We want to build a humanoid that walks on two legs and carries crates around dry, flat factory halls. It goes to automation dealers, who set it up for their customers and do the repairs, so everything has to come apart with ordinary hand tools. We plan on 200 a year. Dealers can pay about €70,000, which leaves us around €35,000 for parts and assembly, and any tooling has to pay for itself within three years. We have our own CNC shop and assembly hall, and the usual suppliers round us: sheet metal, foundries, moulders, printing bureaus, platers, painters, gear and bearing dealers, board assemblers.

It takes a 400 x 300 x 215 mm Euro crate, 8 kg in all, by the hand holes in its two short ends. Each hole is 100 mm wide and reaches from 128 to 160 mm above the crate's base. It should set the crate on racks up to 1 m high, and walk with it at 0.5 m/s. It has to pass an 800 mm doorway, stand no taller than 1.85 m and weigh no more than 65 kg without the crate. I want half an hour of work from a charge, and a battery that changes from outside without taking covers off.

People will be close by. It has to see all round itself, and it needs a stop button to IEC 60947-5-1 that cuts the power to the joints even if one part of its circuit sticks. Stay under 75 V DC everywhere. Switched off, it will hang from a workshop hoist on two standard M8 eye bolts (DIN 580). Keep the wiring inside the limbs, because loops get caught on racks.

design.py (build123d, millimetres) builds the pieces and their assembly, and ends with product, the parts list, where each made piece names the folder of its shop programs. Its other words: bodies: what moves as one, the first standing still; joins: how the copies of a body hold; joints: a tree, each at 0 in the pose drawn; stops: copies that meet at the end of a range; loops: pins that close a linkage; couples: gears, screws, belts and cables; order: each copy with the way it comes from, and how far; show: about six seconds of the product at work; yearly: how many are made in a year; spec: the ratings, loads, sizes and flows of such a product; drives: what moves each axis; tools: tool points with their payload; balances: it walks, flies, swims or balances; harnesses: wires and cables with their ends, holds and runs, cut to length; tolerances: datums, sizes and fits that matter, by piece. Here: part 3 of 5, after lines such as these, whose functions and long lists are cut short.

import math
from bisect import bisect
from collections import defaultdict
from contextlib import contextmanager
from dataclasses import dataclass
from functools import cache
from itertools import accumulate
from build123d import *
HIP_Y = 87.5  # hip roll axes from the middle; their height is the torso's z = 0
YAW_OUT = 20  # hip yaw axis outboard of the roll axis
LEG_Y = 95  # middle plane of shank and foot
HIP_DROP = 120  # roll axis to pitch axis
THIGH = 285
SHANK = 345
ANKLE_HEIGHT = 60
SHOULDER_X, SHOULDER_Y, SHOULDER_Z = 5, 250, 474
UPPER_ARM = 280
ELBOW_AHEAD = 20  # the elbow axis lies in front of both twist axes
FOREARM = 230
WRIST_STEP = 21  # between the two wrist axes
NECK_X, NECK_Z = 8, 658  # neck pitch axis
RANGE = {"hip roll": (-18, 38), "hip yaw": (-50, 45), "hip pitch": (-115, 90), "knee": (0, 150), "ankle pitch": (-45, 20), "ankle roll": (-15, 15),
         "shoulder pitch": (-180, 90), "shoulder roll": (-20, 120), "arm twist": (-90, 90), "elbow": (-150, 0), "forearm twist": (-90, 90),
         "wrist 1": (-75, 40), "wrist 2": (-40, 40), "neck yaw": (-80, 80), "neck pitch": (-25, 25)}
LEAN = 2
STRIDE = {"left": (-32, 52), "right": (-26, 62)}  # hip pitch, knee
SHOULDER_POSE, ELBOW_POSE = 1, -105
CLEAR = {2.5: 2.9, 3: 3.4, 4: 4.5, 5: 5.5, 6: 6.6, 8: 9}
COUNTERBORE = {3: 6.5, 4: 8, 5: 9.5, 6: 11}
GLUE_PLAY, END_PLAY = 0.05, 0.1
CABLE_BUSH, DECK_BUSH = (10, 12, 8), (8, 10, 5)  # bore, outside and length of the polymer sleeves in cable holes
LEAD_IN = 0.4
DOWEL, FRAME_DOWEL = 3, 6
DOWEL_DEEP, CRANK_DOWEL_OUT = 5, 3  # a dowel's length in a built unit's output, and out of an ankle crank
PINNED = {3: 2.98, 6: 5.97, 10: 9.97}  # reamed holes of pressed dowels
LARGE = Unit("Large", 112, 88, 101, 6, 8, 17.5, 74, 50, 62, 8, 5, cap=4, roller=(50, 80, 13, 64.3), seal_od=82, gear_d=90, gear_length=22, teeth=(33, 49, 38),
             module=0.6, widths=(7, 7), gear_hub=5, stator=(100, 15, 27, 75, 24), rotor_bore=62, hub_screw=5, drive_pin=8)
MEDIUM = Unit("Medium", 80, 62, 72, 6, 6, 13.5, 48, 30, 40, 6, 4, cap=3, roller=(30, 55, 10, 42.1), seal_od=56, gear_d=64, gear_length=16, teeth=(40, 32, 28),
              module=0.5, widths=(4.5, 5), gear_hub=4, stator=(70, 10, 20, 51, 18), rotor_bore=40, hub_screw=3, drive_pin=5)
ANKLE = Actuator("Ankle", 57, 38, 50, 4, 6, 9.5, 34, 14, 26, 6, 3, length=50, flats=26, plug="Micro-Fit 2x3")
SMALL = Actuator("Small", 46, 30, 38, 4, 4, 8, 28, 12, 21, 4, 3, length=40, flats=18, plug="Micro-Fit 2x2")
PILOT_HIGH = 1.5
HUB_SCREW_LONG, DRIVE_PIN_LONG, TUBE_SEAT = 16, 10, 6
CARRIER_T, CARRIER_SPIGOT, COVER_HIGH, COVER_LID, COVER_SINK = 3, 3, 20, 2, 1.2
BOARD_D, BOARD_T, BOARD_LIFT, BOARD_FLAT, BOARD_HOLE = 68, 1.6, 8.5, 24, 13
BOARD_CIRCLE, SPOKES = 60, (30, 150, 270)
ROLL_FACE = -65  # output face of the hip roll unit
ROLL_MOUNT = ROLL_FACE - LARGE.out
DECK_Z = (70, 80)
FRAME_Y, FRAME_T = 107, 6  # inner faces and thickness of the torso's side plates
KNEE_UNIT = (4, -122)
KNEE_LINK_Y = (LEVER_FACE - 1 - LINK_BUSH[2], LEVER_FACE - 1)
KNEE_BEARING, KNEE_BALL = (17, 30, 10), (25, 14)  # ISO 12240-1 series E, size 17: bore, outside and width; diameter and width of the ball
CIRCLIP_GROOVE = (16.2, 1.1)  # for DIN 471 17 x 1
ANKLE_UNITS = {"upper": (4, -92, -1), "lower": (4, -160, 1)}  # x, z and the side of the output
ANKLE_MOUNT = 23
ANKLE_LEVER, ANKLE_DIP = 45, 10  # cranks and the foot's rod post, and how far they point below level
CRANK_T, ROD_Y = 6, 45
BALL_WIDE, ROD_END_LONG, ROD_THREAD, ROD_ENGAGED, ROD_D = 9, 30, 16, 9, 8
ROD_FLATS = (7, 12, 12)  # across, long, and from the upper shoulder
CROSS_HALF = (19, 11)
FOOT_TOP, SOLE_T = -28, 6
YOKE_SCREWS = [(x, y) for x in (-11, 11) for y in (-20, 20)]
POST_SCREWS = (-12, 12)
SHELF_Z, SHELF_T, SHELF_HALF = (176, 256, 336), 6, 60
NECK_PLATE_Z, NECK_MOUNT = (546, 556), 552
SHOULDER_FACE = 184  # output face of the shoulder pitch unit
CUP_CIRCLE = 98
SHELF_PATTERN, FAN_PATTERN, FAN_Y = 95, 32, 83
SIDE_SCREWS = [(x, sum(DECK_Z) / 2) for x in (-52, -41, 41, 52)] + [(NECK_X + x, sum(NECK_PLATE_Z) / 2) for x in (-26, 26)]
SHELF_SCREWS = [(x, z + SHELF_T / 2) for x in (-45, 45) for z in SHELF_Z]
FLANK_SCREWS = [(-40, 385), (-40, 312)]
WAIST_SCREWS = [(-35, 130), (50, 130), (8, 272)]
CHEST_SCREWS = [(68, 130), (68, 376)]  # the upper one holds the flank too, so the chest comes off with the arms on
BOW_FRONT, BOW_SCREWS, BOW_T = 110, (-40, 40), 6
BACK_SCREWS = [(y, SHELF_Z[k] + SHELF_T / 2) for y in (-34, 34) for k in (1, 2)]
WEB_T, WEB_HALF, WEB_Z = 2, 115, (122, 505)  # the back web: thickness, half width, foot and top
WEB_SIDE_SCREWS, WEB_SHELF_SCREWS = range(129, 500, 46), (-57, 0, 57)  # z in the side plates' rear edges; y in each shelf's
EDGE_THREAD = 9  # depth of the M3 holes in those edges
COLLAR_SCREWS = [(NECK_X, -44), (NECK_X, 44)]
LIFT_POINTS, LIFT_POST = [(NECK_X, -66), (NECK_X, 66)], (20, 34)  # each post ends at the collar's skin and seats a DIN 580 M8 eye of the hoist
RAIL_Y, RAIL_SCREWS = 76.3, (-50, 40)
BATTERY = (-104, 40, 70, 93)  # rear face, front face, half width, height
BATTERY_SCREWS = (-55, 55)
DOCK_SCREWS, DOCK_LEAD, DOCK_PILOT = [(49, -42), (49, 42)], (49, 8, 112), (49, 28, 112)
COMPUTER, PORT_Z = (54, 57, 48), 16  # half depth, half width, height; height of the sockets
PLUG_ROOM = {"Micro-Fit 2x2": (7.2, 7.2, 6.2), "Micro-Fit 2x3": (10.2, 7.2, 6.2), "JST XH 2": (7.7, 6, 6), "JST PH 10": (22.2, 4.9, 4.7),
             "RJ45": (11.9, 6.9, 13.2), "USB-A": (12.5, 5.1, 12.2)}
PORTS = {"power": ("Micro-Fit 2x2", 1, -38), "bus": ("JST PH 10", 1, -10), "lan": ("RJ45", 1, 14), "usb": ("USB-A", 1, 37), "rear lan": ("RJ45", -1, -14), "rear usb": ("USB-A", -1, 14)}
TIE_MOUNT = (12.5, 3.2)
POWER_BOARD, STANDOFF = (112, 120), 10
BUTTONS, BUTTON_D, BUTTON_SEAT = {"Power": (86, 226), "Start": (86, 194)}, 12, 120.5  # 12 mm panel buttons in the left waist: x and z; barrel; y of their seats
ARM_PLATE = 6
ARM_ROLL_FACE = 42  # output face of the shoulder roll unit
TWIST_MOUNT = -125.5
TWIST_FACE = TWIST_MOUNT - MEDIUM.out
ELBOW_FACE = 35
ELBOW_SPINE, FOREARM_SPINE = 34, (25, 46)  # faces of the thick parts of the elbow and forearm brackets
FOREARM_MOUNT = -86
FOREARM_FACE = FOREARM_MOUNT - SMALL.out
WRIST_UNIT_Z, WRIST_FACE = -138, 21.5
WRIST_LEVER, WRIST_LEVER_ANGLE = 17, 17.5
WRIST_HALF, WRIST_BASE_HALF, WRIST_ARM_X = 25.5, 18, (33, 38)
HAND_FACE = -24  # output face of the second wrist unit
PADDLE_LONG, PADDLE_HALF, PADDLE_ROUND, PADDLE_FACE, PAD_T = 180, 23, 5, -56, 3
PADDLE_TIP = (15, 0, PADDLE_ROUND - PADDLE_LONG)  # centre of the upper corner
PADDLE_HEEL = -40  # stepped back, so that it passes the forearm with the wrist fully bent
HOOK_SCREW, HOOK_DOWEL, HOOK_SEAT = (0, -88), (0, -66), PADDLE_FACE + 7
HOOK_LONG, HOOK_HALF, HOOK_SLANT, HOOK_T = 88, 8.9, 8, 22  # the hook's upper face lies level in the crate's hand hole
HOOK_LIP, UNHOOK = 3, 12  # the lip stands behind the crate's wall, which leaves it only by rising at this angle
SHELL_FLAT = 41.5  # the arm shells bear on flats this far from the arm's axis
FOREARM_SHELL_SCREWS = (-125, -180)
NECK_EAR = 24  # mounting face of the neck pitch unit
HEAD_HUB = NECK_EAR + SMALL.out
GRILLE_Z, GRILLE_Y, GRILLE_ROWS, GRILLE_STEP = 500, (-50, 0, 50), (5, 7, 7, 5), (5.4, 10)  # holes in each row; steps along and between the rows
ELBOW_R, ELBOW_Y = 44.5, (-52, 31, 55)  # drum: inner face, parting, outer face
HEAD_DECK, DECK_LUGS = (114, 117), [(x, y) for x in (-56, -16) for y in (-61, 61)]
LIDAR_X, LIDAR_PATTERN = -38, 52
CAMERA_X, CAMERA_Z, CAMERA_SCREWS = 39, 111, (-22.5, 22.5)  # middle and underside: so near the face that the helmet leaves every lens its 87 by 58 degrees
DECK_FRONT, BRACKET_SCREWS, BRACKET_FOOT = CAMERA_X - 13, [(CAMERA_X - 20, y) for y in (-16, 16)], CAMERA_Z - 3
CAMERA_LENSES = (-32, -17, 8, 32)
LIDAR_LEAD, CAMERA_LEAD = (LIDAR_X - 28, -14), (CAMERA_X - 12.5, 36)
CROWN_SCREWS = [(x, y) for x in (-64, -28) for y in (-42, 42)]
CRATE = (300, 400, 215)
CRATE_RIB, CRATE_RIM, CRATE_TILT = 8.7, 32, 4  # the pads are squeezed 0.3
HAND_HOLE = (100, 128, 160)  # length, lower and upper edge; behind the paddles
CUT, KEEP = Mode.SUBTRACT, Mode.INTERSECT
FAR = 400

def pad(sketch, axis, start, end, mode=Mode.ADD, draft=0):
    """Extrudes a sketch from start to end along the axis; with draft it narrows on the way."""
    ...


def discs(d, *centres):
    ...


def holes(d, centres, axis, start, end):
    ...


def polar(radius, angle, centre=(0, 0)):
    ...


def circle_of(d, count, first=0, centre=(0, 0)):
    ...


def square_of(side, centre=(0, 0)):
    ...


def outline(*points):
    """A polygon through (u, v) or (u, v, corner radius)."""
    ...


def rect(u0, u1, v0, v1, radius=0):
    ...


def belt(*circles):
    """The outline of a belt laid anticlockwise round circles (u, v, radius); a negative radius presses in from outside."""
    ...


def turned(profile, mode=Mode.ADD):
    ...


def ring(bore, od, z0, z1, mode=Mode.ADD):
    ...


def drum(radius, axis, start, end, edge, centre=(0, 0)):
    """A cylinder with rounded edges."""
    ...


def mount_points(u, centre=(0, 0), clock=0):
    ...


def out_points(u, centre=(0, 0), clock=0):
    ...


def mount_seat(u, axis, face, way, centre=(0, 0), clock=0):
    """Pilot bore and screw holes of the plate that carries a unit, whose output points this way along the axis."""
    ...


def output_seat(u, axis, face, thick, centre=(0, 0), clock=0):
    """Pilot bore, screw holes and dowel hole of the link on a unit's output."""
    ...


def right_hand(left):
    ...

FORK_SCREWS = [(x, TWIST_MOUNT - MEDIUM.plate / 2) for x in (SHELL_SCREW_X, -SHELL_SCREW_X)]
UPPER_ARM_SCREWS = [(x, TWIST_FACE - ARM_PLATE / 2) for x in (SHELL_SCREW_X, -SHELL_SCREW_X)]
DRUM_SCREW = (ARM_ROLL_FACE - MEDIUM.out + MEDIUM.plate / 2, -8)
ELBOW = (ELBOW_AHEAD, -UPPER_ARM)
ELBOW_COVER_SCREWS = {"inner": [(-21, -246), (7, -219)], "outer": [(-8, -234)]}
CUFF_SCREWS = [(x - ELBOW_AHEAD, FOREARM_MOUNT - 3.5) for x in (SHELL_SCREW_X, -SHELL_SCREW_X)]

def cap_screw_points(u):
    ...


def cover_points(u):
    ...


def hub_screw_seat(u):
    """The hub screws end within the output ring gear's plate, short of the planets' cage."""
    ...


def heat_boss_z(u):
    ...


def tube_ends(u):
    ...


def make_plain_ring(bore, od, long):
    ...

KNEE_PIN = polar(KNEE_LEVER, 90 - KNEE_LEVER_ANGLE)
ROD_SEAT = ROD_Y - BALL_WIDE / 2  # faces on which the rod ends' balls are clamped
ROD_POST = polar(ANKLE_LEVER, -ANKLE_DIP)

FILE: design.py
def make_ankle_crank():
    high = ROD_SEAT - ANKLE_MOUNT - ANKLE.out
    with BuildPart() as crank:
        pad(belt((0, 0, 18), (ANKLE_LEVER, 0, 7)), "z", 0, CRANK_T)
        pad(discs(9, (ANKLE_LEVER, 0)), "z", 0, high)
        output_seat(ANKLE, "z", 0, CRANK_T)
        holes(COUNTERBORE[3], out_points(ANKLE), "z", CRANK_T - 3, CRANK_T)
        holes(PINNED[DOWEL], [(ANKLE.out_circle / 2, 0)], "z", 0, CRANK_T)
        holes(6, [(ANKLE_LEVER, 0)], "z", 0, high)
    return crank.part


def rod_length(which):
    x, z, _ = ANKLE_UNITS[which]
    return math.hypot(x, SHANK + z)


def rod_shoulder(which):
    return rod_length(which) / 2 - ROD_END_LONG - ROD_THREAD + ROD_ENGAGED


def ankle_rod_profile(which):
    """A turnbuckle, right-hand above and left-hand below: it is turned to length with both eyes on their seats, and two nuts lock it."""
    half = rod_shoulder(which)
    end = [(ROD_D, half), (4.6, half), (4.6, half + 2), (6, half + 2), (6, half + ROD_THREAD, 0.7), (0, half + ROD_THREAD)]
    return end[::-1] + [(d, -z, *c) for d, z, *c in end]


def make_ankle_rod(which):
    across, long, below_shoulder = ROD_FLATS
    top = rod_shoulder(which) - below_shoulder
    with BuildPart() as rod:
        turned(ankle_rod_profile(which))
        for side in (1, -1):
            pad(rect(-ROD_D, ROD_D, top - long, top), "x", side * across / 2, side * ROD_D, CUT)
    return rod.part


def make_ankle_cross():
    x, y = (half - END_PLAY for half in CROSS_HALF)
    with BuildPart() as cross:
        pad(rect(-x, x, -10, 10, 2), "y", -y, y)
        holes(12, [(0, 0)], "y", -y, y)
        holes(6, [(0, 0)], "x", -x, x)
    return cross.part


def make_ankle_yoke():
    inner, outer = CROSS_HALF[0] + 1, CROSS_HALF[0] + 9.5
    with BuildPart() as yoke:
        pad(rect(-outer, outer, -26, 26, 8), "z", FOOT_TOP, FOOT_TOP + 6)
        for side in (1, -1):
            pad(outline((-11, FOOT_TOP), (11, FOOT_TOP), (11, 9.5, 10), (-11, 9.5, 10)), "x", side * inner, side * outer)
        holes(10, [(0, 0)], "x", -outer, outer)
        holes(5, YOKE_SCREWS, "z", FOOT_TOP, FOOT_TOP + 6)
    return yoke.part


def make_rod_post():
    x, z = ROD_POST
    with BuildPart() as post:
        pad(outline((-19, FOOT_TOP), (19, FOOT_TOP), (19, z - 7, 5.5), (ROD_SEAT - 3, z - 6), (ROD_SEAT - 3, z + 6), (3 - ROD_SEAT, z + 6), (3 - ROD_SEAT, z - 6), (-19, z - 7, 5.5)), "x", x - 6, x + 6)
        pad(discs(9, ROD_POST), "y", -ROD_SEAT, ROD_SEAT)
        for side in (1, -1):
            holes(6, [ROD_POST], "y", side * ROD_SEAT, side * (ROD_SEAT - 13))
        holes(5, [(x, y) for y in POST_SCREWS], "z", FOOT_TOP, FOOT_TOP + 15)
    return post.part


def foot_plan(inset=0):
    return belt((-44, 0, 34 - inset), (120, 0, 47 - inset))


HEEL_END, TOE_START = -28, 82


def make_foot():
    sole = SOLE_T - ANKLE_HEIGHT
    with BuildPart() as foot:
        pad(outline((-80, sole), (HEEL_END, sole), (-12, sole + 13, 12), (56, sole + 13, 30), (TOE_START, sole), (170, sole), (170, sole + 8), (120, sole + 17, 150),
                    (62, FOOT_TOP, 60), (-48, FOOT_TOP, 40), (-80, sole + 15)), "y", -50, 50)
        pad(foot_plan(), "z", sole, 0, KEEP)
        pad(belt((106, 0, 18), (136, 0, 22)), "z", sole, sole + 6, CUT)
        holes(36, [(-52, 0)], "z", sole, sole + 14)
        screws = [*YOKE_SCREWS, *((ROD_POST[0], y) for y in POST_SCREWS)]
        holes(CLEAR[5], screws, "z", sole, 0)
        holes(COUNTERBORE[5], screws, "z", sole, FOOT_TOP - 6)
    return foot.part


def make_sole(x0, x1):
    with BuildPart() as sole:
        pad(foot_plan(), "z", 0, SOLE_T)
        pad(rect(x0, x1, -60, 60), "z", 0, SOLE_T, KEEP)
    return sole.part


def make_toe_pad():
    return make_sole(TOE_START, FAR)


def make_heel_pad():
    return make_sole(-FAR, HEEL_END)


# ================================================================ torso frame
SHOULDER = (SHOULDER_X, SHOULDER_Z)


def make_side_plate():
    foot, top = DECK_Z[0] - 2, NECK_PLATE_Z[1] + 2
    with BuildPart() as plate:
        pad(outline((-SHELF_HALF, foot, 3), (62, foot, 3), (75, 118, 20), (75, 386, 20), (61, 430, 20), (61, 510, 30), (NECK_X + 35, top, 3), (NECK_X - 35, top, 3),
                    (-SHELF_HALF, WEB_Z[1] + 8, 20)), "y", 0, FRAME_T)
        for x0, x1, z0, z1 in ((-24, 40, 112, 166), (-42, 56, 192, 246), (-28, 56, 282, 326), (-28, 40, 352, 408)):
            pad(rect(x0, x1, z0, z1, 12), "y", 0, FRAME_T, CUT)
        pad(rect(-34, 34, 0, DECK_Z[1] - 2, 8), "y", 0, FRAME_T, CUT)  # the hip yaw unit leans in here with the leg spread
        holes(MEDIUM.od + 4, [SHOULDER], "y", 0, FRAME_T)
        pad(rect(SHOULDER_X - 10, SHOULDER_X + 10, 400, SHOULDER_Z), "y", 0, FRAME_T, CUT)  # way of the arm's lead; the cup's flange bridges it
        holes(4, circle_of(CUP_CIRCLE, 6, 0, SHOULDER), "y", 0, FRAME_T)
        holes(CLEAR[5], SIDE_SCREWS, "y", 0, FRAME_T)
        holes(CLEAR[3], SHELF_SCREWS + CHEST_SCREWS, "y", 0, FRAME_T)
        holes(3, FLANK_SCREWS + WAIST_SCREWS, "y", 0, FRAME_T)
        holes(3, [(FRAME_T / 2, z) for z in WEB_SIDE_SCREWS], "x", -SHELF_HALF, EDGE_THREAD - SHELF_HALF)
    return plate.part


WEB_SCREWS = [(side * (FRAME_Y + FRAME_T / 2), z) for side in (1, -1) for z in WEB_SIDE_SCREWS] + [(y, z + SHELF_T / 2) for y in WEB_SHELF_SCREWS for z in SHELF_Z]


def make_back_web():
    """Screwed to both side plates and all shelves, it takes the torso's sideways shear. It straddles the battery, and is a cross where air and leads pass."""
    (foot, top), (*_, half, high), rear = WEB_Z, BATTERY, -SHELF_HALF - WEB_T
    edge = [(half + 2, DECK_Z[1] + high + 2, 7), (half + 2, foot + 24, 10), (FRAME_Y - 10, foot, 5), (WEB_HALF, foot, 3), (WEB_HALF, top, 3)]
    y, low, up = FRAME_Y - 6, SHELF_Z[2] + 14, top - 16
    with BuildPart() as web:
        pad(outline(*edge, *((-u, *rest) for u, *rest in edge[::-1])), "x", rear, -SHELF_HALF)
        with BuildSketch(mode=Mode.PRIVATE) as windows:
            add(rect(-y, y, low, up))
            for side in (1, -1):
                add(belt((side * y, low, 8), (-side * y, up, 8)), mode=CUT)
            fillet(windows.vertices(), 5)
        pad(windows.sketch, "x", rear, 0, CUT)
        holes(48, [(v, (a + b + SHELF_T) / 2) for v in (-68, 0, 68) for a, b in zip(SHELF_Z, SHELF_Z[1:])], "x", rear, 0)
        holes(12, BACK_SCREWS, "x", rear, 0)  # the back shell's bosses pass
        holes(CLEAR[3], WEB_SCREWS, "x", rear, 0)
    return web.part


def make_shelf():
    with BuildPart() as shelf:
        pad(rect(-SHELF_HALF, SHELF_HALF, -FRAME_Y, FRAME_Y, 3), "z", 0, SHELF_T)
        pad(rect(-41, 41, -54, 54, 14), "z", 0, SHELF_T, CUT)
        holes(CLEAR[3], square_of(SHELF_PATTERN), "z", 0, SHELF_T)
        for side in (1, -1):
            holes(37, [(0, side * FAN_Y)], "z", 0, SHELF_T)
            holes(3, square_of(FAN_PATTERN, (0, side * FAN_Y)), "z", 0, SHELF_T)
            for way in (1, -1):
                pad(rect(way * 25, way * 53, side * 62, side * 94, 7), "z", 0, SHELF_T, CUT)
            holes(3, [(x, SHELF_T / 2) for x in {x for x, _ in SHELF_SCREWS}], "y", side * FRAME_Y, side * (FRAME_Y - 11))
        holes(3, [(y, SHELF_T / 2) for y in {*WEB_SHELF_SCREWS, *(y for y, _ in BACK_SCREWS)}], "x", -SHELF_HALF, EDGE_THREAD - SHELF_HALF)
    return shelf.part


SPEAKER_SCREWS = [(NECK_X + 30, y) for y in (-30, 30)]


def make_neck_plate():
    low, high = NECK_PLATE_Z
    with BuildPart() as plate:
        pad(rect(NECK_X - 35, NECK_X + 35, -FRAME_Y, FRAME_Y, 3), "z", low, high)
        pad(rect(NECK_X - 25, NECK_X + 25, -37, 37, 12), "z", low, NECK_MOUNT, CUT)
        mount_seat(SMALL, "z", NECK_MOUNT, 1, (NECK_X, 0))
        holes(3, COLLAR_SCREWS + SPEAKER_SCREWS, "z", low, high)
        holes(CLEAR[8], LIFT_POINTS, "z", low, high)
        for side in (1, -1):
            holes(5, SIDE_SCREWS[4:], "y", side * FRAME_Y, side * (FRAME_Y - 16))
    return plate.part


def lifting_post_profile(bore=8):
    d, high = LIFT_POST
    return [(bore, high), (d, high, LEAD_IN), (d, 0, LEAD_IN), (bore, 0)]


def make_lifting_post():
    """Tapped M8 right through: a screw from under the neck plate holds it, and the hoist's eye goes in from above."""
    with BuildPart() as post:
        turned(lifting_post_profile())
    return post.part


CUP_DEEP = SHOULDER_FACE - MEDIUM.out - FRAME_Y - FRAME_T
SHOULDER_CUP_PROFILE = [(MEDIUM.nose, MEDIUM.plate), (87, MEDIUM.plate, 1), (87, 5 - CUP_DEEP), (CUP_CIRCLE + 9, 5 - CUP_DEEP, LEAD_IN), (CUP_CIRCLE + 9, -CUP_DEEP, LEAD_IN),
                        (MEDIUM.od + 2, -CUP_DEEP, 1), (MEDIUM.od + 2, 0), (MEDIUM.nose, 0, LEAD_IN)]


def make_shoulder_cup():
    with BuildPart() as cup:
        turned(SHOULDER_CUP_PROFILE)
        holes(CLEAR[4], mount_points(MEDIUM), "z", 0, MEDIUM.plate)
        holes(CLEAR[4], circle_of(CUP_CIRCLE, 6, 30), "z", -CUP_DEEP, 5 - CUP_DEEP)
    return cup.part


def make_battery_rail():
    with BuildPart() as rail:
        pad(outline((-66, -2), (-58, -6), (56, -6), (56, 6), (-58, 6), (-66, 2)), "z", 0, 10)
        holes(CLEAR[3], [(x, 0) for x in RAIL_SCREWS], "z", 0, 10)
    return rail.part


NECK_FOOT = NECK_MOUNT + SMALL.out - NECK_Z


def make_neck_post():
    """A hollow column with two ears, drawn about the neck pitch axis."""
    shelf = -SMALL.od / 2 - 2
    with BuildPart() as post:
        pad(discs(54), "z", NECK_FOOT, shelf - 6)
        pad(rect(-27.5, 27.5, 1 - HEAD_HUB, NECK_EAR + SMALL.plate), "z", shelf - 6, shelf)
        ear = outline((-27.5, shelf), (27.5, shelf), (21, 24, 22), (-21, 24, 22))
        pad(ear, "y", NECK_EAR, NECK_EAR + SMALL.plate)
        pad(ear, "y", 1 - HEAD_HUB, 6 - HEAD_HUB)
        holes(46, [(0, 0)], "z", NECK_FOOT + 5, shelf)
        output_seat(SMALL, "z", NECK_FOOT, 5)
        mount_seat(SMALL, "y", NECK_EAR, 1)
        holes(6, [(0, 0)], "y", -HEAD_HUB, 0)
    return post.part


def make_sensor_deck():
    with BuildPart() as deck:
        pad(outline((DECK_FRONT, -42, 8), (DECK_FRONT, 42, 8), (-8, 67, 8), (-62, 67, 8), (-80, 30, 8), (-80, -30, 8), (-62, -67, 8), (-8, -67, 8)), "z", *HEAD_DECK)
        holes(47, [(LIDAR_X, 0)], "z", *HEAD_DECK)
        holes(CLEAR[3], [*square_of(LIDAR_PATTERN, (LIDAR_X, 0)), *CROWN_SCREWS], "z", *HEAD_DECK)
        holes(3, DECK_LUGS + BRACKET_SCREWS, "z", *HEAD_DECK)
        holes(DECK_BUSH[1] + 0.2, [LIDAR_LEAD], "z", *HEAD_DECK)
    return deck.part


def make_camera_bracket():
    """Hangs under the sensor deck's front edge; the camera stands against its step."""
    with BuildPart() as bracket:
        pad(rect(CAMERA_X - 26, CAMERA_X + 8, -29, 29, 4), "z", BRACKET_FOOT, HEAD_DECK[0])
        pad(rect(CAMERA_X - 12.5, FAR, -FAR, FAR), "z", CAMERA_Z, HEAD_DECK[0], CUT)
        holes(CLEAR[3], BRACKET_SCREWS + [(CAMERA_X, y) for y in CAMERA_SCREWS], "z", BRACKET_FOOT, HEAD_DECK[0])
    return bracket.part


def make_chest_bow():
    """Spans the side plates behind the chest shell, which is screwed to it from inside."""
    x = CHEST_SCREWS[0][0]
    half = [(BOW_FRONT, 56, 10), (x + 5, FRAME_Y - 14, 4), (x + 5, FRAME_Y, 0), (x - 5, FRAME_Y, 0), (x - 5, FRAME_Y - 18, 10), (BOW_FRONT - 10, 52, 4)]
    with BuildPart() as bow:
        pad(outline(*half, *((u, -v, r) for u, v, r in half[::-1])), "z", -BOW_T / 2, BOW_T / 2)
        holes(CLEAR[3], [(y, 0) for y in BOW_SCREWS], "x", BOW_FRONT, BOW_FRONT - 10)
        for side in (1, -1):
            holes(3, [(x, 0)], "y", side * FRAME_Y, side * (FRAME_Y - 11))
    return bow.part


# ================================================================ arm brackets
def make_shoulder_bracket():
    """From the pitch unit's output to the roll unit; turned over, it serves the other arm."""
    face, mount = SHOULDER_FACE - SHOULDER_Y, ARM_ROLL_FACE - MEDIUM.out
    with BuildPart() as bracket:
        pad(outline((-26, -26, 25), (mount + MEDIUM.plate, -26), (mount + MEDIUM.plate, 26), (-26, 26, 25)), "y", face, face + ARM_PLATE)
        pad(outline((face, -26), (-26, -41.5, 30), (41.5, -41.5, 39), (41.5, 41.5, 39), (-26, 41.5, 30), (face, 26)), "x", mount, mount + MEDIUM.plate)
        pad(rect(face, -42, -26, 26), "x", 24, mount)  # heel
        pad(belt((0, 0, 41.5), (-90, 0, 41.5)), "x", -60, 60, KEEP)
        output_seat(MEDIUM, "y", face, ARM_PLATE, clock=180)
        mount_seat(MEDIUM, "x", mount, 1, clock=180)
        for side in (1, -1):
            holes(3, [DRUM_SCREW], "z", side * 50, side * 25)
    return bracket.part


def make_upper_arm_bracket():
    """From the roll unit's output down to the twist unit: a channel that fills the room between that unit and the shell, and deepens toward the hub."""
    low, web, front, half = TWIST_MOUNT - MEDIUM.plate, ARM_ROLL_FACE + ARM_PLATE, ARM_ROLL_FACE + 2 * ARM_PLATE, 28
    with BuildPart() as bracket:
        foot = outline((ARM_ROLL_FACE, SHELL_FLAT, 26), (-SHELL_FLAT, SHELL_FLAT, 39), (-SHELL_FLAT, -SHELL_FLAT, 39), (ARM_ROLL_FACE, -SHELL_FLAT, 26))
        pad(foot, "z", low, -104)
        for ahead, level in ((2, low), (3.5, -104), (6, -84), (9, -62)):
            pad(discs(94, (ahead, 0)), "z", level, -38)
        pad(rect(0, front, -half, half), "z", -38, half)
        edge = [(SHELL_FLAT, low), (SHELL_FLAT, TWIST_MOUNT), (half, TWIST_MOUNT, 7.2), (half, half, half - 1)]
        pad(outline(*edge, *((-y, *rest) for y, *rest in edge[::-1])), "x", 38, front, KEEP)
        pad(rect(-FAR, FAR, -48, FAR), "x", 0, ARM_ROLL_FACE, CUT)
        pad(rect(-21.5, 21.5, TWIST_MOUNT, 0, 7.2), "x", 0, MEDIUM.od / 2 + 1, CUT)
        pad(foot, "z", low, TWIST_MOUNT)
        pad(rect(-6.5, 6.5, -72, 0, 6.4), "x", web, front, CUT)  # way of the lead
        pad(rect(-6.5, 6.5, -72, -44, 6.4), "x", 36, front, CUT)
        output_seat(MEDIUM, "x", ARM_ROLL_FACE, 2 * ARM_PLATE, clock=90)
        holes(COUNTERBORE[4], out_points(MEDIUM, clock=90), "x", web, front)
        mount_seat(MEDIUM, "z", TWIST_MOUNT, -1)
        for side in (1, -1):
            holes(3, FORK_SCREWS, "y", side * 50, side * (SHELL_FLAT - 9))
    return bracket.part


@cache
def make_left_elbow_bracket():
    """From the twist unit's output down to the elbow unit; its spine is thick against that twist."""
    mount = ELBOW_FACE - MEDIUM.out
    with BuildPart() as bracket:
        pad(outline((26, -31, 6), (26, ELBOW_SPINE), (14, SHELL_FLAT, 3), (-14, SHELL_FLAT, 3), (-26, ELBOW_SPINE), (-26, -31, 6), (-14, -SHELL_FLAT, 3), (14, -SHELL_FLAT, 3)),
            "z", TWIST_FACE, TWIST_FACE - ARM_PLATE)
        with BuildSketch(mode=Mode.PRIVATE) as web:
            add(outline((26, TWIST_FACE), (-26, TWIST_FACE), (-26, -264, 10), (-14, -296), (0, -296), (-7, -251), (26, -203, 20)))
            add(discs(82, ELBOW))
            fillet(web.vertices().filter_by(lambda v: abs(math.dist((v.X, v.Y), ELBOW) - 41) < 0.01), 3.2)
        pad(web.sketch, "y", mount, mount + MEDIUM.plate)
        pad((web.sketch & rect(-FAR, FAR, -256, 0)) - discs(2 * ELBOW_R + 6, ELBOW), "y", mount, ELBOW_SPINE)
        output_seat(MEDIUM, "z", TWIST_FACE, -ARM_PLATE, clock=270)
        mount_seat(MEDIUM, "y", mount, 1, ELBOW, 120)
        holes(3, sum(ELBOW_COVER_SCREWS.values(), []), "y", mount, ELBOW_SPINE)
        for side in (1, -1):
            holes(3, UPPER_ARM_SCREWS, "y", side * 50, side * (SHELL_FLAT - 9))
    return bracket.part


def make_right_elbow_bracket():
    return right_hand(make_left_elbow_bracket())


@cache
def make_left_forearm_bracket():
    """From the elbow unit's output to the forearm twist unit."""
    x, low, (inner, outer) = -ELBOW_AHEAD, FOREARM_MOUNT - 7, FOREARM_SPINE
    with BuildPart() as bracket:
        with BuildSketch(mode=Mode.PRIVATE) as web:
            add(belt((0, 0, 26.5), (x, -66, 14), (x, -110, 14), (x + 44, -78, -30)))
            add(rect(-60, 60, low, 60), mode=KEEP)
        pad(web.sketch, "y", ELBOW_FACE, ELBOW_FACE + ARM_PLATE)
        pad(web.sketch - discs(2 * ELBOW_R + 6), "y", inner, ELBOW_FACE)
        pad(web.sketch & rect(-60, 60, -62, 60), "y", ELBOW_FACE, outer)
        pad(outline((x + 14, SHELL_FLAT), (x - 14, SHELL_FLAT), (x - 14, 23, 6), (x - 30, 0, 26), (x - 14, -SHELL_FLAT), (x + 14, -SHELL_FLAT), (x + 30, 0, 26), (x + 14, 23, 6)), "z", low, FOREARM_MOUNT)
        holes(SMALL.od, [(x, 0)], "z", low, FOREARM_MOUNT - SMALL.plate)
        pad(belt((0, 0, 6.5), (*polar(46, 253), 6.5)), "y", ELBOW_FACE + ARM_PLATE, outer, CUT)  # way of the lead
        pad(belt((*polar(45, 253), 5.2), (*polar(58, 253), 5.2)), "y", inner, outer, CUT)
        output_seat(MEDIUM, "y", ELBOW_FACE, outer - ELBOW_FACE, clock=73)
        holes(COUNTERBORE[4], out_points(MEDIUM, clock=73), "y", ELBOW_FACE + ARM_PLATE, outer)
        mount_seat(SMALL, "z", FOREARM_MOUNT, -1, (x, 0))
        for side in (1, -1):
            holes(3, CUFF_SCREWS, "y", side * 50, side * (SHELL_FLAT - 9))
    return bracket.part


def make_right_forearm_bracket():
    return right_hand(make_left_forearm_bracket())


WRIST_ARM_SCREWS = [(y, FOREARM_FACE - 7) for y in (-7, 7)]
WRIST_ARM_DOWELS = [(2 * y, z) for y, z in WRIST_ARM_SCREWS]


def make_wrist_base():
    mount, half = WRIST_FACE - SMALL.out, WRIST_ARM_X[0]
    with BuildPart() as base:
        pad(rect(-half, half, -WRIST_BASE_HALF, WRIST_BASE_HALF), "z", FOREARM_FACE, FOREARM_FACE - 13)
        pad(rect(-17, mount, -20, 20), "z", FOREARM_FACE - 5, FOREARM_FACE - 13, CUT)
        with BuildSketch(mode=Mode.PRIVATE) as tab:
            add(discs(48, (0, WRIST_UNIT_Z)))
            add(rect(-WRIST_BASE_HALF, WRIST_BASE_HALF, WRIST_UNIT_Z, FOREARM_FACE))
            fillet(tab.vertices().filter_by_position(Axis.Y, WRIST_UNIT_Z + 10, FOREARM_FACE - 10), 9)
        pad(tab.sketch, "x", mount, mount + SMALL.plate)
        output_seat(SMALL, "z", FOREARM_FACE, -5)
        mount_seat(SMALL, "x", mount, 1, (0, WRIST_UNIT_Z))
        for side in (1, -1):
            holes(4, WRIST_ARM_SCREWS, "x", side * half, side * (half - 12))
            holes(PINNED[DOWEL], WRIST_ARM_DOWELS, "x", side * half, side * (half - 5))
    return base.part


def make_wrist_arm():
    with BuildPart() as arm:
        pad(outline((WRIST_BASE_HALF, FOREARM_FACE - 1, 2), (-WRIST_BASE_HALF, FOREARM_FACE - 1, 2), (-9, -FOREARM - 9, 8.5), (9, -FOREARM - 9, 8.5)), "x", *WRIST_ARM_X)
        holes(DOWEL + 0.02, WRIST_ARM_DOWELS, "x", *WRIST_ARM_X)
        holes(CLEAR[4], WRIST_ARM_SCREWS, "x", *WRIST_ARM_X)
        holes(3, [(0, z) for z in FOREARM_SHELL_SCREWS], "x", *WRIST_ARM_X)
        holes(8, [(0, -FOREARM)], "x", *WRIST_ARM_X)
    return arm.part


WRIST_PIN = polar(WRIST_LEVER, WRIST_LEVER_ANGLE)
WRIST_LINK_LONG = FOREARM + WRIST_UNIT_Z


def make_wrist_crank():
    thick = WRIST_HALF - WRIST_FACE
    with BuildPart() as crank:
        pad(belt((0, 0, 15), (WRIST_LEVER, 0, 5)), "z", 0, thick)
        output_seat(SMALL, "z", 0, thick)
        holes(COUNTERBORE[3], out_points(SMALL), "z", thick - 2, thick)
        holes(4, [(WRIST_LEVER, 0)], "z", 0, thick)
    return crank.part


def make_wrist_link():
    with BuildPart() as link:
        pad(belt((0, 0, 5), (12, -13, -10), (WRIST_LINK_LONG - 12, -13, -10), (WRIST_LINK_LONG, 0, 5), (WRIST_LINK_LONG - 12, 13, -10), (12, 13, -10)), "z", 0, 3)
        holes(5.02, [(0, 0), (WRIST_LINK_LONG, 0)], "z", 0, 3)
    return link.part


@cache
def make_left_wrist_block():
    """Swings between the wrist arms and holds the second wrist unit."""
    mount, centre = HAND_FACE + SMALL.out, (0, -WRIST_STEP)
    with BuildPart() as block:
        pad(outline((WRIST_HALF, 11), (-WRIST_HALF, 11), (-WRIST_HALF, -WRIST_STEP - WRIST_HALF, 24), (WRIST_HALF, -WRIST_STEP - WRIST_HALF, 24)), "y", mount - SMALL.plate, 21)
        pad(discs(10), "x", 1 + END_PLAY - WRIST_ARM_X[0], WRIST_ARM_X[0] - 1 - END_PLAY)
        holes(SMALL.od + 0.6, [centre], "y", mount, 30)
        pad(rect(-11, 11, -10, 20), "y", -6, 30, CUT)  # way of the lead
        mount_seat(SMALL, "y", mount, -1, centre)
        holes(4, [WRIST_PIN], "x", WRIST_HALF, WRIST_HALF - 8)
        holes(PINNED[6], [(0, 0)], "x", -40, 40)
    return block.part


def make_right_wrist_block():
    return right_hand(make_left_wrist_block())


def make_paddle():
    x, _, z = PADDLE_TIP
    with BuildPart() as paddle:
        pad(belt((0, 0, PADDLE_HALF), (-x, z, PADDLE_ROUND), (x, z, PADDLE_ROUND)), "y", HAND_FACE, PADDLE_FACE)
        pad(outline((HAND_FACE, 40), (PADDLE_HEEL, 40), (PADDLE_HEEL, -8, 10), (PADDLE_FACE, -26), (PADDLE_FACE, -200), (PADDLE_FACE + 6, -200), (PADDLE_FACE + 13, -62, 60),
                    (HAND_FACE, -24, 20)), "x", -40, 40, KEEP)
        output_seat(SMALL, "y", HAND_FACE, -5)
        holes(32, [(0, 0)], "y", HAND_FACE - 5, PADDLE_FACE)
        holes(CLEAR[6], [HOOK_SCREW], "y", HAND_FACE, PADDLE_FACE)
        holes(COUNTERBORE[6], [HOOK_SCREW], "y", HAND_FACE, HOOK_SEAT)
        holes(DOWEL + 0.02, [HOOK_DOWEL], "y", HAND_FACE, PADDLE_FACE)
    return paddle.part


def hook_outline(play=0, lip=0):
    """A wedge, alike above and below, so that one hook serves both hands. The lip is highest at the thin end, so that all passes the hand hole."""
    reach = HOOK_LONG / 2 - HOOK_HALF
    flare = reach * math.sin(math.radians(HOOK_SLANT))
    return belt((0, HOOK_SCREW[1] + reach, HOOK_HALF + flare + play), (0, HOOK_SCREW[1] - reach + lip, HOOK_HALF - flare + play + lip))


def make_paddle_hook():
    with BuildPart() as hook:
        pad(hook_outline(), "y", PADDLE_FACE, PADDLE_FACE - HOOK_T)
        pad(hook_outline(0.2, HOOK_LIP), "y", PADDLE_FACE - HOOK_T + HOOK_LIP, PADDLE_FACE - HOOK_T)
        holes(6, [HOOK_SCREW], "y", PADDLE_FACE, PADDLE_FACE - HOOK_T)
        holes(PINNED[DOWEL], [HOOK_DOWEL], "y", PADDLE_FACE, PADDLE_FACE - HOOK_T)
    return hook.part


def make_paddle_pad():
    with BuildPart() as grip:
        pad(rect(3 - PADDLE_HALF, PADDLE_HALF - 3, 1 - PADDLE_LONG, -28, 5), "y", PADDLE_FACE, PADDLE_FACE - PAD_T)
        pad(hook_outline(0.5), "y", PADDLE_FACE, PADDLE_FACE - PAD_T, CUT)
    return grip.part


# ================================================================ standard parts and bought units
HEADS = {"ISO4762": {2.5: (4.5, 2.5, 2), 3: (5.5, 3, 2.5), 4: (7, 4, 3), 5: (8.5, 5, 4), 6: (10, 6, 5), 8: (13, 8, 6)},  # across, high, key
         "ISO7380": {2.5: (4.7, 1.4, 1.5), 3: (5.7, 1.65, 2), 4: (7.6, 2.2, 2.5), 5: (9.5, 2.75, 3)},
         "ISO10642": {3: (6.72, 0, 2)}, "TAPPING": {2.9: (5.5, 2.4, 2)}}


def key_socket(across, top, deep):
    pad(outline(*circle_of(across / math.cos(math.pi / 6), 6)), "z", top, top - deep, CUT)


def make_screw(standard, d, long):
    head, high, key = HEADS[standard][d]
    heads = {"ISO4762": [(d, 0), (head, 0), (head, high), (0, high)],
             "ISO7380": [(d, 0), (head, 0), (head, 0.3 * high), (0.55 * head, high), (0, high)],
             "ISO10642": [(d, (d - head) / 2), (head, 0), (0, 0)],
             "TAPPING": [(d, 0), (head, 0), (head, high, 0.9), (0, high)]}
    with BuildPart() as screw:
        turned([(0, -long), (d, -long, 0.1 * d), *heads[standard]])
        key_socket(key, high, 0.45 * d)
    return screw.part


def make_thin_nut():
    with BuildPart() as nut:
        pad(outline(*circle_of(11.5, 6)), "z", 0, 3)
        holes(6, [(0, 0)], "z", 0, 3)
    return nut.part


def make_dowel(d, long):
    with BuildPart() as dowel:
        turned([(0, 0), (d, 0, 0.1 * d), (d, long, 0.1 * d), (0, long)])
    return dowel.part


def make_shoulder_screw(d, long, thread, thread_long, head, high):
    with BuildPart() as screw:
        turned([(0, -thread_long), (thread, -thread_long, 0.1 * thread), (thread, 0), (d, 0), (d, long), (head, long), (head, long + high, 0.3), (0, long + high)])
        key_socket(d / 2, long + high, high / 2)
    return screw.part


def make_bush(bore, long, flange):
    with BuildPart() as bush:
        turned([(bore + 0.04, 1, 0.3), (flange, 1), (flange, 0), (bore + 2, 0), (bore + 2, 1 - long, 0.3), (bore + 0.04, 1 - long)])
    return bush.part


def make_sleeve(size):
    bore, od, long = size
    with BuildPart() as sleeve:
        turned([(bore, 0, 0.6), (od, 0, 0.2), (od, long), (bore, long, 0.8)])
    return sleeve.part


def make_wrapped_bush(size):
    """Drawn free: its H7 seat closes it by 0.04, which leaves 0.05 of play on the pin."""
    bore, od, long = size
    return make_plain_ring(bore + 0.06, od + 0.04, long)


def make_knee_race():
    _, od, wide = KNEE_BEARING
    with BuildPart() as race:
        turned([(0, -wide / 2), (od, -wide / 2, 0.3), (od, wide / 2, 0.3), (0, wide / 2)])
        Sphere(KNEE_BALL[0] / 2 + 0.02, mode=CUT)
    return race.part


def make_knee_ball():
    d, wide = KNEE_BALL
    with BuildPart() as ball:
        Sphere(d / 2)
        ring(KNEE_BEARING[0], d + 1, -wide / 2, wide / 2, KEEP)
    return ball.part


def make_circlip():
    inner = CIRCLIP_GROOVE[0] / 2
    lugs = [(side * 3.4, -inner - 1.4) for side in (1, -1)]
    with BuildPart() as circlip:
        pad(discs(2 * inner + 3.7, (0, 0.45)) + discs(3.6, *lugs), "z", 0, 1)
        holes(2 * inner, [(0, 0)], "z", 0, 1)
        holes(1.7, lugs, "z", 0, 1)
        pad(rect(-1.7, 1.7, -FAR, 0), "z", 0, 1, CUT)
    return circlip.part


def make_rod_end_eye():
    with BuildPart() as eye:
        add(drum(9, "y", -3.3, 3.3, 1))
        pad(discs(10), "z", -ROD_END_LONG, -10)
        pad(discs(6.4), "z", -10, -7)
        pad(outline(*circle_of(12.7, 6)), "z", -ROD_END_LONG, 5 - ROD_END_LONG)
        holes(6, [(0, 0)], "z", -ROD_END_LONG, 12 - ROD_END_LONG)
        for side in (1, -1):
            holes(14.3, [(0, 0)], "y", side * 2.8, side * 4)
        Sphere(6.38, mode=CUT)
    return eye.part

def make_rod_end_ball():
    with BuildPart() as ball:
        Sphere(6.35, rotation=(90, 0, 0))
        pad(rect(-7, 7, -7, 7), "y", -BALL_WIDE / 2, BALL_WIDE / 2, KEEP)
        holes(6.02, [(0, 0)], "y", -7, 7)
    return ball.part


def make_standoff():
    with BuildPart() as standoff:
        pad(outline(*circle_of(6.35, 6)), "z", 0, STANDOFF)
        holes(3, [(0, 0)], "z", 0, STANDOFF)
    return standoff.part


def make_battery():
    rear, front, half, high = BATTERY
    low = DECK_Z[1]
    with BuildPart() as pack:
        pad(rect(-half, half, low, low + high, 6), "x", rear, front)
        pad(rect(8 - half, half - 8, DECK_Z[0], low + 2, 2), "x", ROLL_MOUNT - 4, ROLL_MOUNT)
        with BuildSketch(mode=Mode.PRIVATE) as flutes:
            with Locations((0, low + 38)):
                with GridLocations(20, 1, 6, 1):
                    SlotOverall(58, 11, rotation=90)
            add(rect(-45, 45, low + 73, low + 87, 5))  # finger grip
        pad(flutes.sketch, "x", rear, rear + 7, CUT)
        holes(CLEAR[4], [(y, sum(DECK_Z) / 2) for y in BATTERY_SCREWS], "x", rear, 0)
        pad(rect(-20.3, 20.3, low + 9.7, low + 22.3, 3), "x", front, front - 10.5, CUT)  # socket of the dock
    return pack.part


def make_battery_dock():
    front, low = BATTERY[1], DECK_Z[1]
    with BuildPart() as dock:
        pad(rect(front, front + 18, -48, 48, 3), "z", low, low + 4)
        pad(rect(front, front + 18, -35, 35, 3), "z", low, DOCK_LEAD[2])
        pad(rect(-20, 20, low + 10, low + 22, 3), "x", front, front - 10)
        holes(CLEAR[3], DOCK_SCREWS, "z", low, low + 4)
        (x, y, top), (wide, tall, deep) = DOCK_PILOT, PLUG_ROOM["JST XH 2"]
        pad(rect(x - tall / 2, x + tall / 2, y - wide / 2, y + wide / 2), "z", top, top - deep, CUT)
    return dock.part


def make_computer():
    x, y, high = COMPUTER
    with BuildPart() as case:
        pad(rect(-x, x, -y, y, 8), "z", 0, high)
        with BuildSketch(mode=Mode.PRIVATE) as fins:
            with GridLocations(1, 10, 1, 9):
                Rectangle(120, 6)
        pad(fins.sketch, "z", high, high - 12, CUT)
        holes(3, square_of(SHELF_PATTERN), "z", 0, 8)
        for plug, way, at in PORTS.values():
            wide, tall, deep = PLUG_ROOM[plug]
            pad(rect(at - wide / 2, at + wide / 2, PORT_Z - tall / 2, PORT_Z + tall / 2), "x", way * x, way * (x - deep), CUT)
    return case.part


def make_tie_mount():
    half, high = TIE_MOUNT[0] / 2, TIE_MOUNT[1]
    with BuildPart() as mount:
        pad(rect(-half, half, -half, half, 1), "z", 0, 1)
        pad(rect(-3.5, 3.5, -2, 2), "z", 0, high)
        pad(rect(-1.6, 1.6, 1, high - 1), "y", -half, half, CUT)
    return mount.part


def make_fan():
    with BuildPart() as fan:
        pad(rect(-20, 20, -20, 20, 3), "z", 0, 10)
        ring(20, 37.5, 0, 10, CUT)
        with Locations((0, 0, 5)):
            with PolarLocations(14.2, 7):
                Box(10.4, 9, 0.8, rotation=(40, 0, 0))  # blades drawn fast to the frame
        holes(CLEAR[3], square_of(FAN_PATTERN), "z", 0, 10)
    return fan.part


def make_inertial_unit():
    with BuildPart() as case:
        pad(rect(-20, 20, -20, 20, 3), "z", 0, 4)
        pad(rect(-20, 20, -12, 12, 3), "z", 4, 18)
        holes(CLEAR[3], square_of(FAN_PATTERN), "z", 0, 4)
    return case.part


def make_loudspeaker():
    """A boxed loudspeaker with microphones, hung behind the chest's grilles."""
    top = NECK_PLATE_Z[0]
    with BuildPart() as box:
        pad(rect(NECK_X + 26, 70, -36, 36, 2), "z", top, top - 3)
        pad(rect(-62, 62, GRILLE_Z - 24, top, 10), "x", 62, 84)
        holes(36, [(y * 0.8, GRILLE_Z) for y in GRILLE_Y], "x", 84, 82)
        holes(CLEAR[3], SPEAKER_SCREWS, "z", top, top - 3)
    return box.part


def make_stop_button():
    with BuildPart() as button:
        turned([(0, -28), (15, -28), (15, -10), (16, -10), (16, 0), (20, 0), (20, 5), (13, 5), (13, 13), (30, 13, 1), (30, 27, 4), (0, 27)])
    return button.part


def make_push_button():
    with BuildPart() as button:
        turned([(0, -18), (BUTTON_D - 2, -18), (BUTTON_D - 2, -12), (BUTTON_D, -12), (BUTTON_D, 0), (14, 0), (14, 1.5, 0.8), (9, 1.5), (9, 1.8), (0, 1.8)])
    return button.part


def make_button_nut():
    with BuildPart() as nut:
        pad(outline(*circle_of(16.2, 6)), "z", 0, 2)
        holes(BUTTON_D, [(0, 0)], "z", 0, 2)
    return nut.part


def make_lidar():
    with BuildPart() as lidar:
        pad(rect(-32.5, 32.5, -32.5, 32.5, 8), "z", 0, 30)
        revolve(Plane.XZ * outline((0, 0), (23, 0), (23, -36, 22.5), (0, -36)), Axis.Z)
        holes(3, square_of(LIDAR_PATTERN), "z", 0, 7)
    return lidar.part


def make_depth_camera():
    with BuildPart() as camera:
        pad(rect(-45, 45, 0, 25, 11), "x", -12.5, 12.5)
        holes(10, [(y, 12.5) for y in CAMERA_LENSES], "x", 12.5, 11.5)
        holes(3, [(0, y) for y in CAMERA_SCREWS], "z", 0, 7)
    return camera.part


def make_crate():
    x, y, high = CRATE[0] / 2, CRATE[1] / 2, CRATE[2]
    with BuildPart() as crate:
        pad(rect(-x, x, -y, y, 8), "z", 0, high)
        pad(rect(CRATE_RIB + 2 - x, x - CRATE_RIB - 2, CRATE_RIB + 2 - y, y - CRATE_RIB - 2, 4), "z", 3, high, CUT)
        for axis, face, half in (("y", y, x), ("x", x, y)):
            with BuildSketch(mode=Mode.PRIVATE) as panels:  # between the ribs
                rows = ((4, 22), (25, 44), (47, 112), (115, high - CRATE_RIM), (high - CRATE_RIM + 3, high - 3))
                for u0, u1 in ((15 - half, 35 - half), (38 - half, -63), (-60, 60), (63, half - 38), (half - 35, half - 15)):
                    add([rect(u0, u1, z0, z1) for z0, z1 in rows])
                if axis == "y":
                    add(rect(38 - half, half - 38, 0, high - CRATE_RIM))
            for side in (1, -1):
                pad(panels.sketch, axis, side * face, side * (face - CRATE_RIB), CUT)
        pad(rect(-HAND_HOLE[0] / 2, HAND_HOLE[0] / 2, *HAND_HOLE[1:], 6), "y", -y, y, CUT)
    return crate.part


# ================================================================ where each copy goes, in the order of assembly
frames = {}  # of each body, in the carrying pose
places, bodies = defaultdict(list), defaultdict(list)
joins, joints, stops, loops, couples, drives, order = [], [], [], [], [], [], []
benches = [order]
units = {}  # of each joint: its place, and the copies that its leads plug into
mounts = {}  # of each cable tie: its copy and place
X, Y, Z = Vector(1, 0, 0), Vector(0, 1, 0), Vector(0, 0, 1)


def handed(link, v):
    x, y, z = v
    return Vector(x, -y if link.startswith("right") else y, z)


def seat(link, at=(0, 0, 0), z=Z, x=None):
    """A place on a link, given as for the left side."""
    x = Vector(x if x is not None else (Z if abs(Vector(z).X) > 0.9 else X))
    return frames[link] * Location(Plane(handed(link, at), handed(link, x), handed(link, z)))


def point(place, *at):
    return [round(v, 3) for v in (place * Pos(*at)).position]


def heading(place, way):
    return [round(v, 6) for v in (place * Pos(*way)).position - place.position]


def in_xz(angle):
    u, v = polar(1, angle)
    return Vector(u, 0, v)


def body_of(link):
    return "torso" if link.endswith("torso") else link


def place_copy(piece, link, place):
    places[piece].append(place)
    bodies[body_of(link)].append(name := f"{piece}-{len(places[piece])}")
    return name


def step(names, place, way, travel):
    benches[-1].append({"put": list(names), "from": heading(place, way), "travel": travel})


def then(link, *moves):
    """Leads the last step's way on round a corner."""
    last = benches[-1][-1]
    last["path"] = [[round(v * last["travel"], 3) for v in last.pop("from")], *(heading(frames[link], handed(link, move)) for move in moves)]
    del last["travel"]


def put(piece, link, place, way=Z, travel=30, **joined):
    """Puts one copy; way is where it comes from, in its own axes. joined: press=, glue= and so on, with the other copy."""
    name = place_copy(piece, link, place)
    step([name], place, way, travel)
    joins.extend([name, other, how] for how, other in joined.items())
    return name


def fit(piece, link, way, travel=30, at=(0, 0, 0), **joined):
    """Puts a piece that is drawn in its link's own axes."""
    return put(piece, link, frames[link] * Pos(handed(link, at)), handed(link, way), travel, **joined)


def screws(piece, link, place, points, level):
    """Screws along the z of a place, with their heads on this level. Every screw into metal is set with medium thread locker, or has a dry nylon patch if it passes through PC-ABS."""
    step([place_copy(piece, link, place * Pos(*p, level)) for p in points], place, Z, float(piece.split("x")[-1]) + 1)


def along(way, points, level):
    return [(level, u, v) if way.X else (u, level, v) if way.Y else (u, v, level) for u, v in points]


def screws_along(piece, link, way, points, level):
    """Screws at the points of a sketch, which come in from this way and bear on this level."""
    spots = along(way, points, level)
    step([place_copy(piece, link, seat(link, at, way)) for at in spots], seat(link, z=way), Z, float(piece.split("x")[-1]) + 1)


def bearing(piece, outer_link, inner_link, place, way, housing, travel=30):
    outer, inner = place_copy(f"{piece} outer ring", outer_link, place), place_copy(f"{piece} inner ring", inner_link, place)
    step([outer, inner], place, way, travel)
    joins.append([outer, housing, "press"])
    return inner


def tie_mount(name, link, at, normal, along, on):
    place = seat(link, at, normal, along)
    mounts[name] = put("Tie mount", link, place, travel=12, glue=on), place


@contextmanager
def aside(name, place, *moves):
    """What is put within is built on a bench of its own, and then comes in as one; moves lead from its place outward."""
    benches.append([])
    yield
    steps = benches.pop()
    steps[0] = {"put": steps[0]["put"]}
    benches[-1] += [{"group": name, "steps": steps}, {"put": ["@" + name], "path": [heading(place, move) for move in moves]}]


def hinge(name, on, moves, at, axis, pose=0.0, limits=None):
    axis = -handed(on, axis) if on.startswith("right") else axis
    pivot = frames[on] * Pos(handed(on, at))
    frames[moves] = pivot * Rot(*(axis * pose))
    joints.append({"name": name, "type": "hinge", "on": body_of(on), "moves": moves, "at": point(pivot, 0, 0, 0), "axis": heading(pivot, axis)})
    if limits:
        joints[-1]["range"] = [round(v - pose, 2) for v in limits]


def axis_of(side, name, on, moves, at, axis, pose=0.0):
    hinge(f"{side} {name}", f"{side} {on}", f"{side} {moves}", at, axis, pose, RANGE[name])


# ---------------------------------------------------------------- axes
hip, knee = STRIDE["left"]  # the left foot stands on the floor
STANCE = ANKLE_HEIGHT + sum(long * math.cos(math.radians(a)) for long, a in ((HIP_DROP, LEAN), (THIGH, LEAN + hip), (SHANK, LEAN + hip + knee)))
frames["torso"] = frames["left torso"] = frames["right torso"] = Pos(0, 0, STANCE) * Rot(0, 0, 180) * Rot(0, LEAN, 0)
for side, (hip, knee) in STRIDE.items():
    ankle = -LEAN - hip - knee
    axis_of(side, "hip roll", "torso", "hip", (0, HIP_Y, 0), X)
    axis_of(side, "hip yaw", "hip", "saddle", (0, YAW_OUT, 0), Z)
    axis_of(side, "hip pitch", "saddle", "thigh", (0, LEG_Y - HIP_Y - YAW_OUT, -HIP_DROP), Y, hip)
    axis_of(side, "knee", "thigh", "shank", (0, 0, -THIGH), Y, knee)
    axis_of(side, "ankle pitch", "shank", "cross", (0, 0, -SHANK), Y, ankle)
    axis_of(side, "ankle roll", "cross", "foot", (0, 0, 0), X)
    hinge(f"{side} knee crank", f"{side} thigh", f"{side} knee crank", (KNEE_UNIT[0], 0, KNEE_UNIT[1]), Y, knee)
    hinge(f"{side} knee link", f"{side} knee crank", f"{side} knee link", (KNEE_PIN[0], sum(KNEE_LINK_Y) / 2, KNEE_PIN[1]), Y, -knee)
    for which, (x, z, _) in ANKLE_UNITS.items():
        hinge(f"{side} {which} crank", f"{side} shank", f"{side} {which} crank", (x, 0, z), Y, ankle)
    axis_of(side, "shoulder pitch", "torso", "shoulder", (SHOULDER_X, SHOULDER_Y, SHOULDER_Z), Y, SHOULDER_POSE)
    axis_of(side, "shoulder roll", "shoulder", "upper arm", (0, 0, 0), X)
    axis_of(side, "arm twist", "upper arm", "elbow", (0, 0, 0), Z)
    axis_of(side, "elbow", "elbow", "cuff", (ELBOW_AHEAD, 0, -UPPER_ARM), Y, ELBOW_POSE)
    axis_of(side, "forearm twist", "cuff", "forearm", (-ELBOW_AHEAD, 0, 0), Z)
    axis_of(side, "wrist 1", "forearm", "wrist", (0, 0, -FOREARM), X)
    axis_of(side, "wrist 2", "wrist", "hand", (0, 0, -WRIST_STEP), Y)
    hinge(f"{side} wrist crank", f"{side} forearm", f"{side} wrist crank", (0, 0, WRIST_UNIT_Z), X)
    hinge(f"{side} wrist link", f"{side} wrist crank", f"{side} wrist link", (WRIST_HALF + 2, *WRIST_PIN), X)
hinge("neck yaw", "torso", "neck", (NECK_X, 0, NECK_Z), Z, 0, RANGE["neck yaw"])
hinge("neck pitch", "neck", "head", (0, 0, 0), Y, 0, RANGE["neck pitch"])

# An ankle's two actuators turn its cranks, and give their sum to pitch or to roll, not to both at once; each is listed at one of the axes
# The knee's and the first wrist axis's units turn a crank, and a parallel link takes this 1 to 1 to the axis at which they are listed
# Within 12 degrees of either end of the knee's range the controller holds its link to 10 kN, over 100 N m, for the life of the bushes and of the unit's output bearing.
RATING = {"hip roll": (69, 180, 390), "hip yaw": (45, 75, 490), "hip pitch": (45, 126, 490), "knee": (69, 192, 390), "ankle pitch": (28, 84, 480), "ankle roll": (28, 84, 480),
          "shoulder pitch": (27, 66, 600), "shoulder roll": (27, 75, 600), "arm twist": (27, 57, 600), "elbow": (27, 75, 600), "forearm twist": (5, 14, 720),
          "wrist 1": (5, 14, 720), "wrist 2": (5, 14, 720), "yaw": (5, 10, 300), "pitch": (5, 10, 300)}


def drive(joint, fixed, moving, **more):
    rated, peak, speed = RATING[joint.split(" ", 1)[1]]
    drives.append({"joint": joint, "by": [fixed, moving], "rated": rated, "peak": peak, "speed": speed, "brake": False, **more})


def output_place(place, moves, clock):
    """The place of a unit's output, with its dowel toward clock on the link that it moves."""
    return Location(Plane(place.position, heading(frames[moves], handed(moves, clock)), heading(place, Z)))


def dowels(piece, link, way, points, level, into):
    """Dowels at the points of a sketch, pressed in from this way until their ends lie on this level."""
    for at in along(way, points, level):
        put(piece, link, seat(link, at, way), travel=14, press=into)


def built_unit(joint, u, on, moves, at, z, x, clock, follows=None):
    """Builds a joint unit and bolts it to its link: at is the middle of the mounting face, z the way of the output, x the way of the incoming lead.

    A unit that follows a crank has no lead in its shaft, which is plugged: both of its leads pass the cover.
    """
    place, size, spins, orbits = seat(on, at, z, x), u.name, joint + " rotor", joint + " planets"
    out, rear = output_place(place, moves, clock), seat(on, at, z, x) * Rot(180, 0, 0)
    unit = units[joint] = {"size": u, "on": on, "place": place, "out": out}
    with aside(joint + " unit", place, -Z * (u.out + 8)):
        housing = put(f"{size} housing", on, place)
        front_ring = bearing("Rotor bearing", on, spins, place * Pos(0, 0, u.shaft_z), -Z, housing)
        _, output_gear, sun, planets = gears = [place_copy(f"{size} ring gear", on, place), place_copy(f"{size} output ring gear", moves, out),
                                                place_copy(f"{size} sun gear", spins, place), place_copy(f"{size} planet set", orbits, place)]
        step(gears, place, Z, 45)
        joins.append([sun, front_ring, "press"])  # the ring gear is a slip fit, on four pins
        with aside(joint + " cap", place, Z * (u.length + 10)):
            cap = put(f"{size} bearing cap", on, place)
            roller_ring = bearing(f"{size} roller bearing", on, moves, place, -Z, cap)
            put(f"{size} output seal", on, place, press=cap)
            with aside(joint + " output", place, Z * (u.length + 10)):  # pressed in while a sleeve backs the bearing's inner ring
                flange = put(f"{size} output flange", moves, out, press=roller_ring)
                tube = put(f"{size} cable tube", moves, out, -Z, glue=flange)
                put("Dowel 3x8", moves, out * Pos(u.out_circle / 2, 0, u.out - DOWEL_DEEP), press=flange)
                put("Shaft plug" if follows else "Cable bush", moves, out * Pos(0, 0, u.out + PILOT_HIGH - CABLE_BUSH[2]), press=flange)
                if not follows:
                    put(f"{size} shaft liner", moves, out, travel=u.length + 10, glue=tube)
        screws("Countersunk screw M3x8", on, place, cap_screw_points(u), -0.04)
        screws(f"Cap screw M{u.hub_screw}x{HUB_SCREW_LONG}", moves, out, circle_of(u.hub_circle, 3, 60), hub_screw_seat(u))
        with aside(spins, place, -Z * 45):
            shaft = put(f"{size} rotor shaft", spins, place, glue=sun)  # retaining compound
            rear_rings = [place_copy(f"Rotor bearing {race} ring", link, place * Pos(0, 0, u.rear_z - 2)) for race, link in (("outer", on), ("inner", spins))]
            step(rear_rings, place, -Z, 30)
            joins.append([rear_rings[1], shaft, "press"])  # up to the shoulder, with the bare shaft on the anvil
            rotor = put(f"{size} rotor", spins, place, -Z, glue=shaft)
        stator = put(f"{size} stator", on, place, -Z, 40, glue=housing)
        carrier = put(f"{size} carrier", on, place, -Z, 20, glue=rear_rings[0])  # a slip fit, with retaining compound
        put("Rotor magnet", spins, place * Pos(0, 0, u.rear_z), -Z, glue=shaft)
        put("Output magnet", moves, out * Pos(0, 0, tube_ends(u)[0]), -Z, glue=tube)
        unit["board"] = put("Drive board", on, rear * Pos(0, 0, -u.board_z), solder=stator)
        if not follows:
            unit["saddle"] = put("Lead saddle", on, rear * Pos(0, 0, -u.board_z), glue=unit["board"])
        screws("Button screw M2.5x6", on, rear, [polar(BOARD_CIRCLE / 2, -a) for a in SPOKES], BOARD_T - u.board_z)
        if u is MEDIUM:
            close_unit(joint)
        else:
            unit["grommet"] = put("Twin lead grommet" if follows else "Lead grommet", on, place * Location(Plane((u.stator[0] / 2, 0, u.rear_z - CARRIER_T), -Y, X)), Y, glue=carrier)
    screws(f"Cap screw M{u.screw}x{4 * u.screw}", on, place, mount_points(u), u.plate)
    same_way = Vector(heading(place, Z)).dot(Vector(next(j["axis"] for j in joints if j["name"] == joint)))
    first_stage = 1 + u.fixed_ring / u.teeth[0]
    for name, level in ((orbits, u.large_step[0]), (spins, u.stack_z)):
        joints.append({"name": name, "type": "hinge", "on": body_of(on), "moves": name, "at": point(place, 0, 0, level), "axis": heading(place, Z)})
    couples.append({"follows": orbits, "drive": follows or joint, "ratio": math.copysign(u.ratio / first_stage, same_way), "between": [planets, output_gear], "unit": True})
    couples.append({"follows": spins, "drive": orbits, "ratio": first_stage, "between": [sun, planets], "unit": True})
    drive(joint, stator, rotor)
    return out


def close_unit(joint):
    """Fits a unit's cover; on the legs this is done once both leads are plugged in."""
    u, on, place = (units[joint][key] for key in ("size", "on", "place"))
    with aside(joint + " cover", place, -Z * 25):
        put("Gap pad", on, place * Pos(0, 0, heat_boss_z(u)), glue=put(f"{u.name} rear cover", on, place))  # tacky on that side
    screws("Button screw M2.5x30", on, place * Rot(180, 0, 0), cover_points(u), u.length - COVER_SINK)


def bought_unit(name, u, on, moves, at, z, x, clock, joint=None, leaves=None, **more):
    place = seat(on, at, z, x)
    out = output_place(place, moves, clock)
    case, output = place_copy(f"{u.name} actuator case", on, place), place_copy(f"{u.name} actuator output", moves, out)
    path = [-Z * (u.out + PILOT_HIGH + 0.3)] + ([leaves] if leaves else [-Z * 50])
    benches[-1].append({"put": [case, output], "path": [heading(place, move) for move in path]})
    screws(f"Cap screw M3x{u.plate + 6}", on, place, mount_points(u), u.plate)
    drive(joint or name, case, output, **more)
    units[name] = {"size": u, "place": place, "out": out, "case": case, "output": output}
    return out


# ---------------------------------------------------------------- pelvis
SIDES = {"left": "Left", "right": "Right"}
pelvis = fit("Pelvis back", "torso", Z)
for side, hand in SIDES.items():
    out = built_unit(f"{side} hip roll", LARGE, f"{side} torso", f"{side} hip", (ROLL_MOUNT, HIP_Y, 0), X, Z, Z)
    cradle = fit(f"{hand} roll bracket", f"{side} hip", X)
    screws("Cap screw M5x16", f"{side} hip", out, out_points(LARGE), LARGE.out + 8)
    then(f"{side} hip", Z * 110)
    tie_mount(f"{side} hip roll", f"{side} hip", (ROLL_FACE + 8, -LARGE.out_circle / 2, 0), X, -Y, cradle)
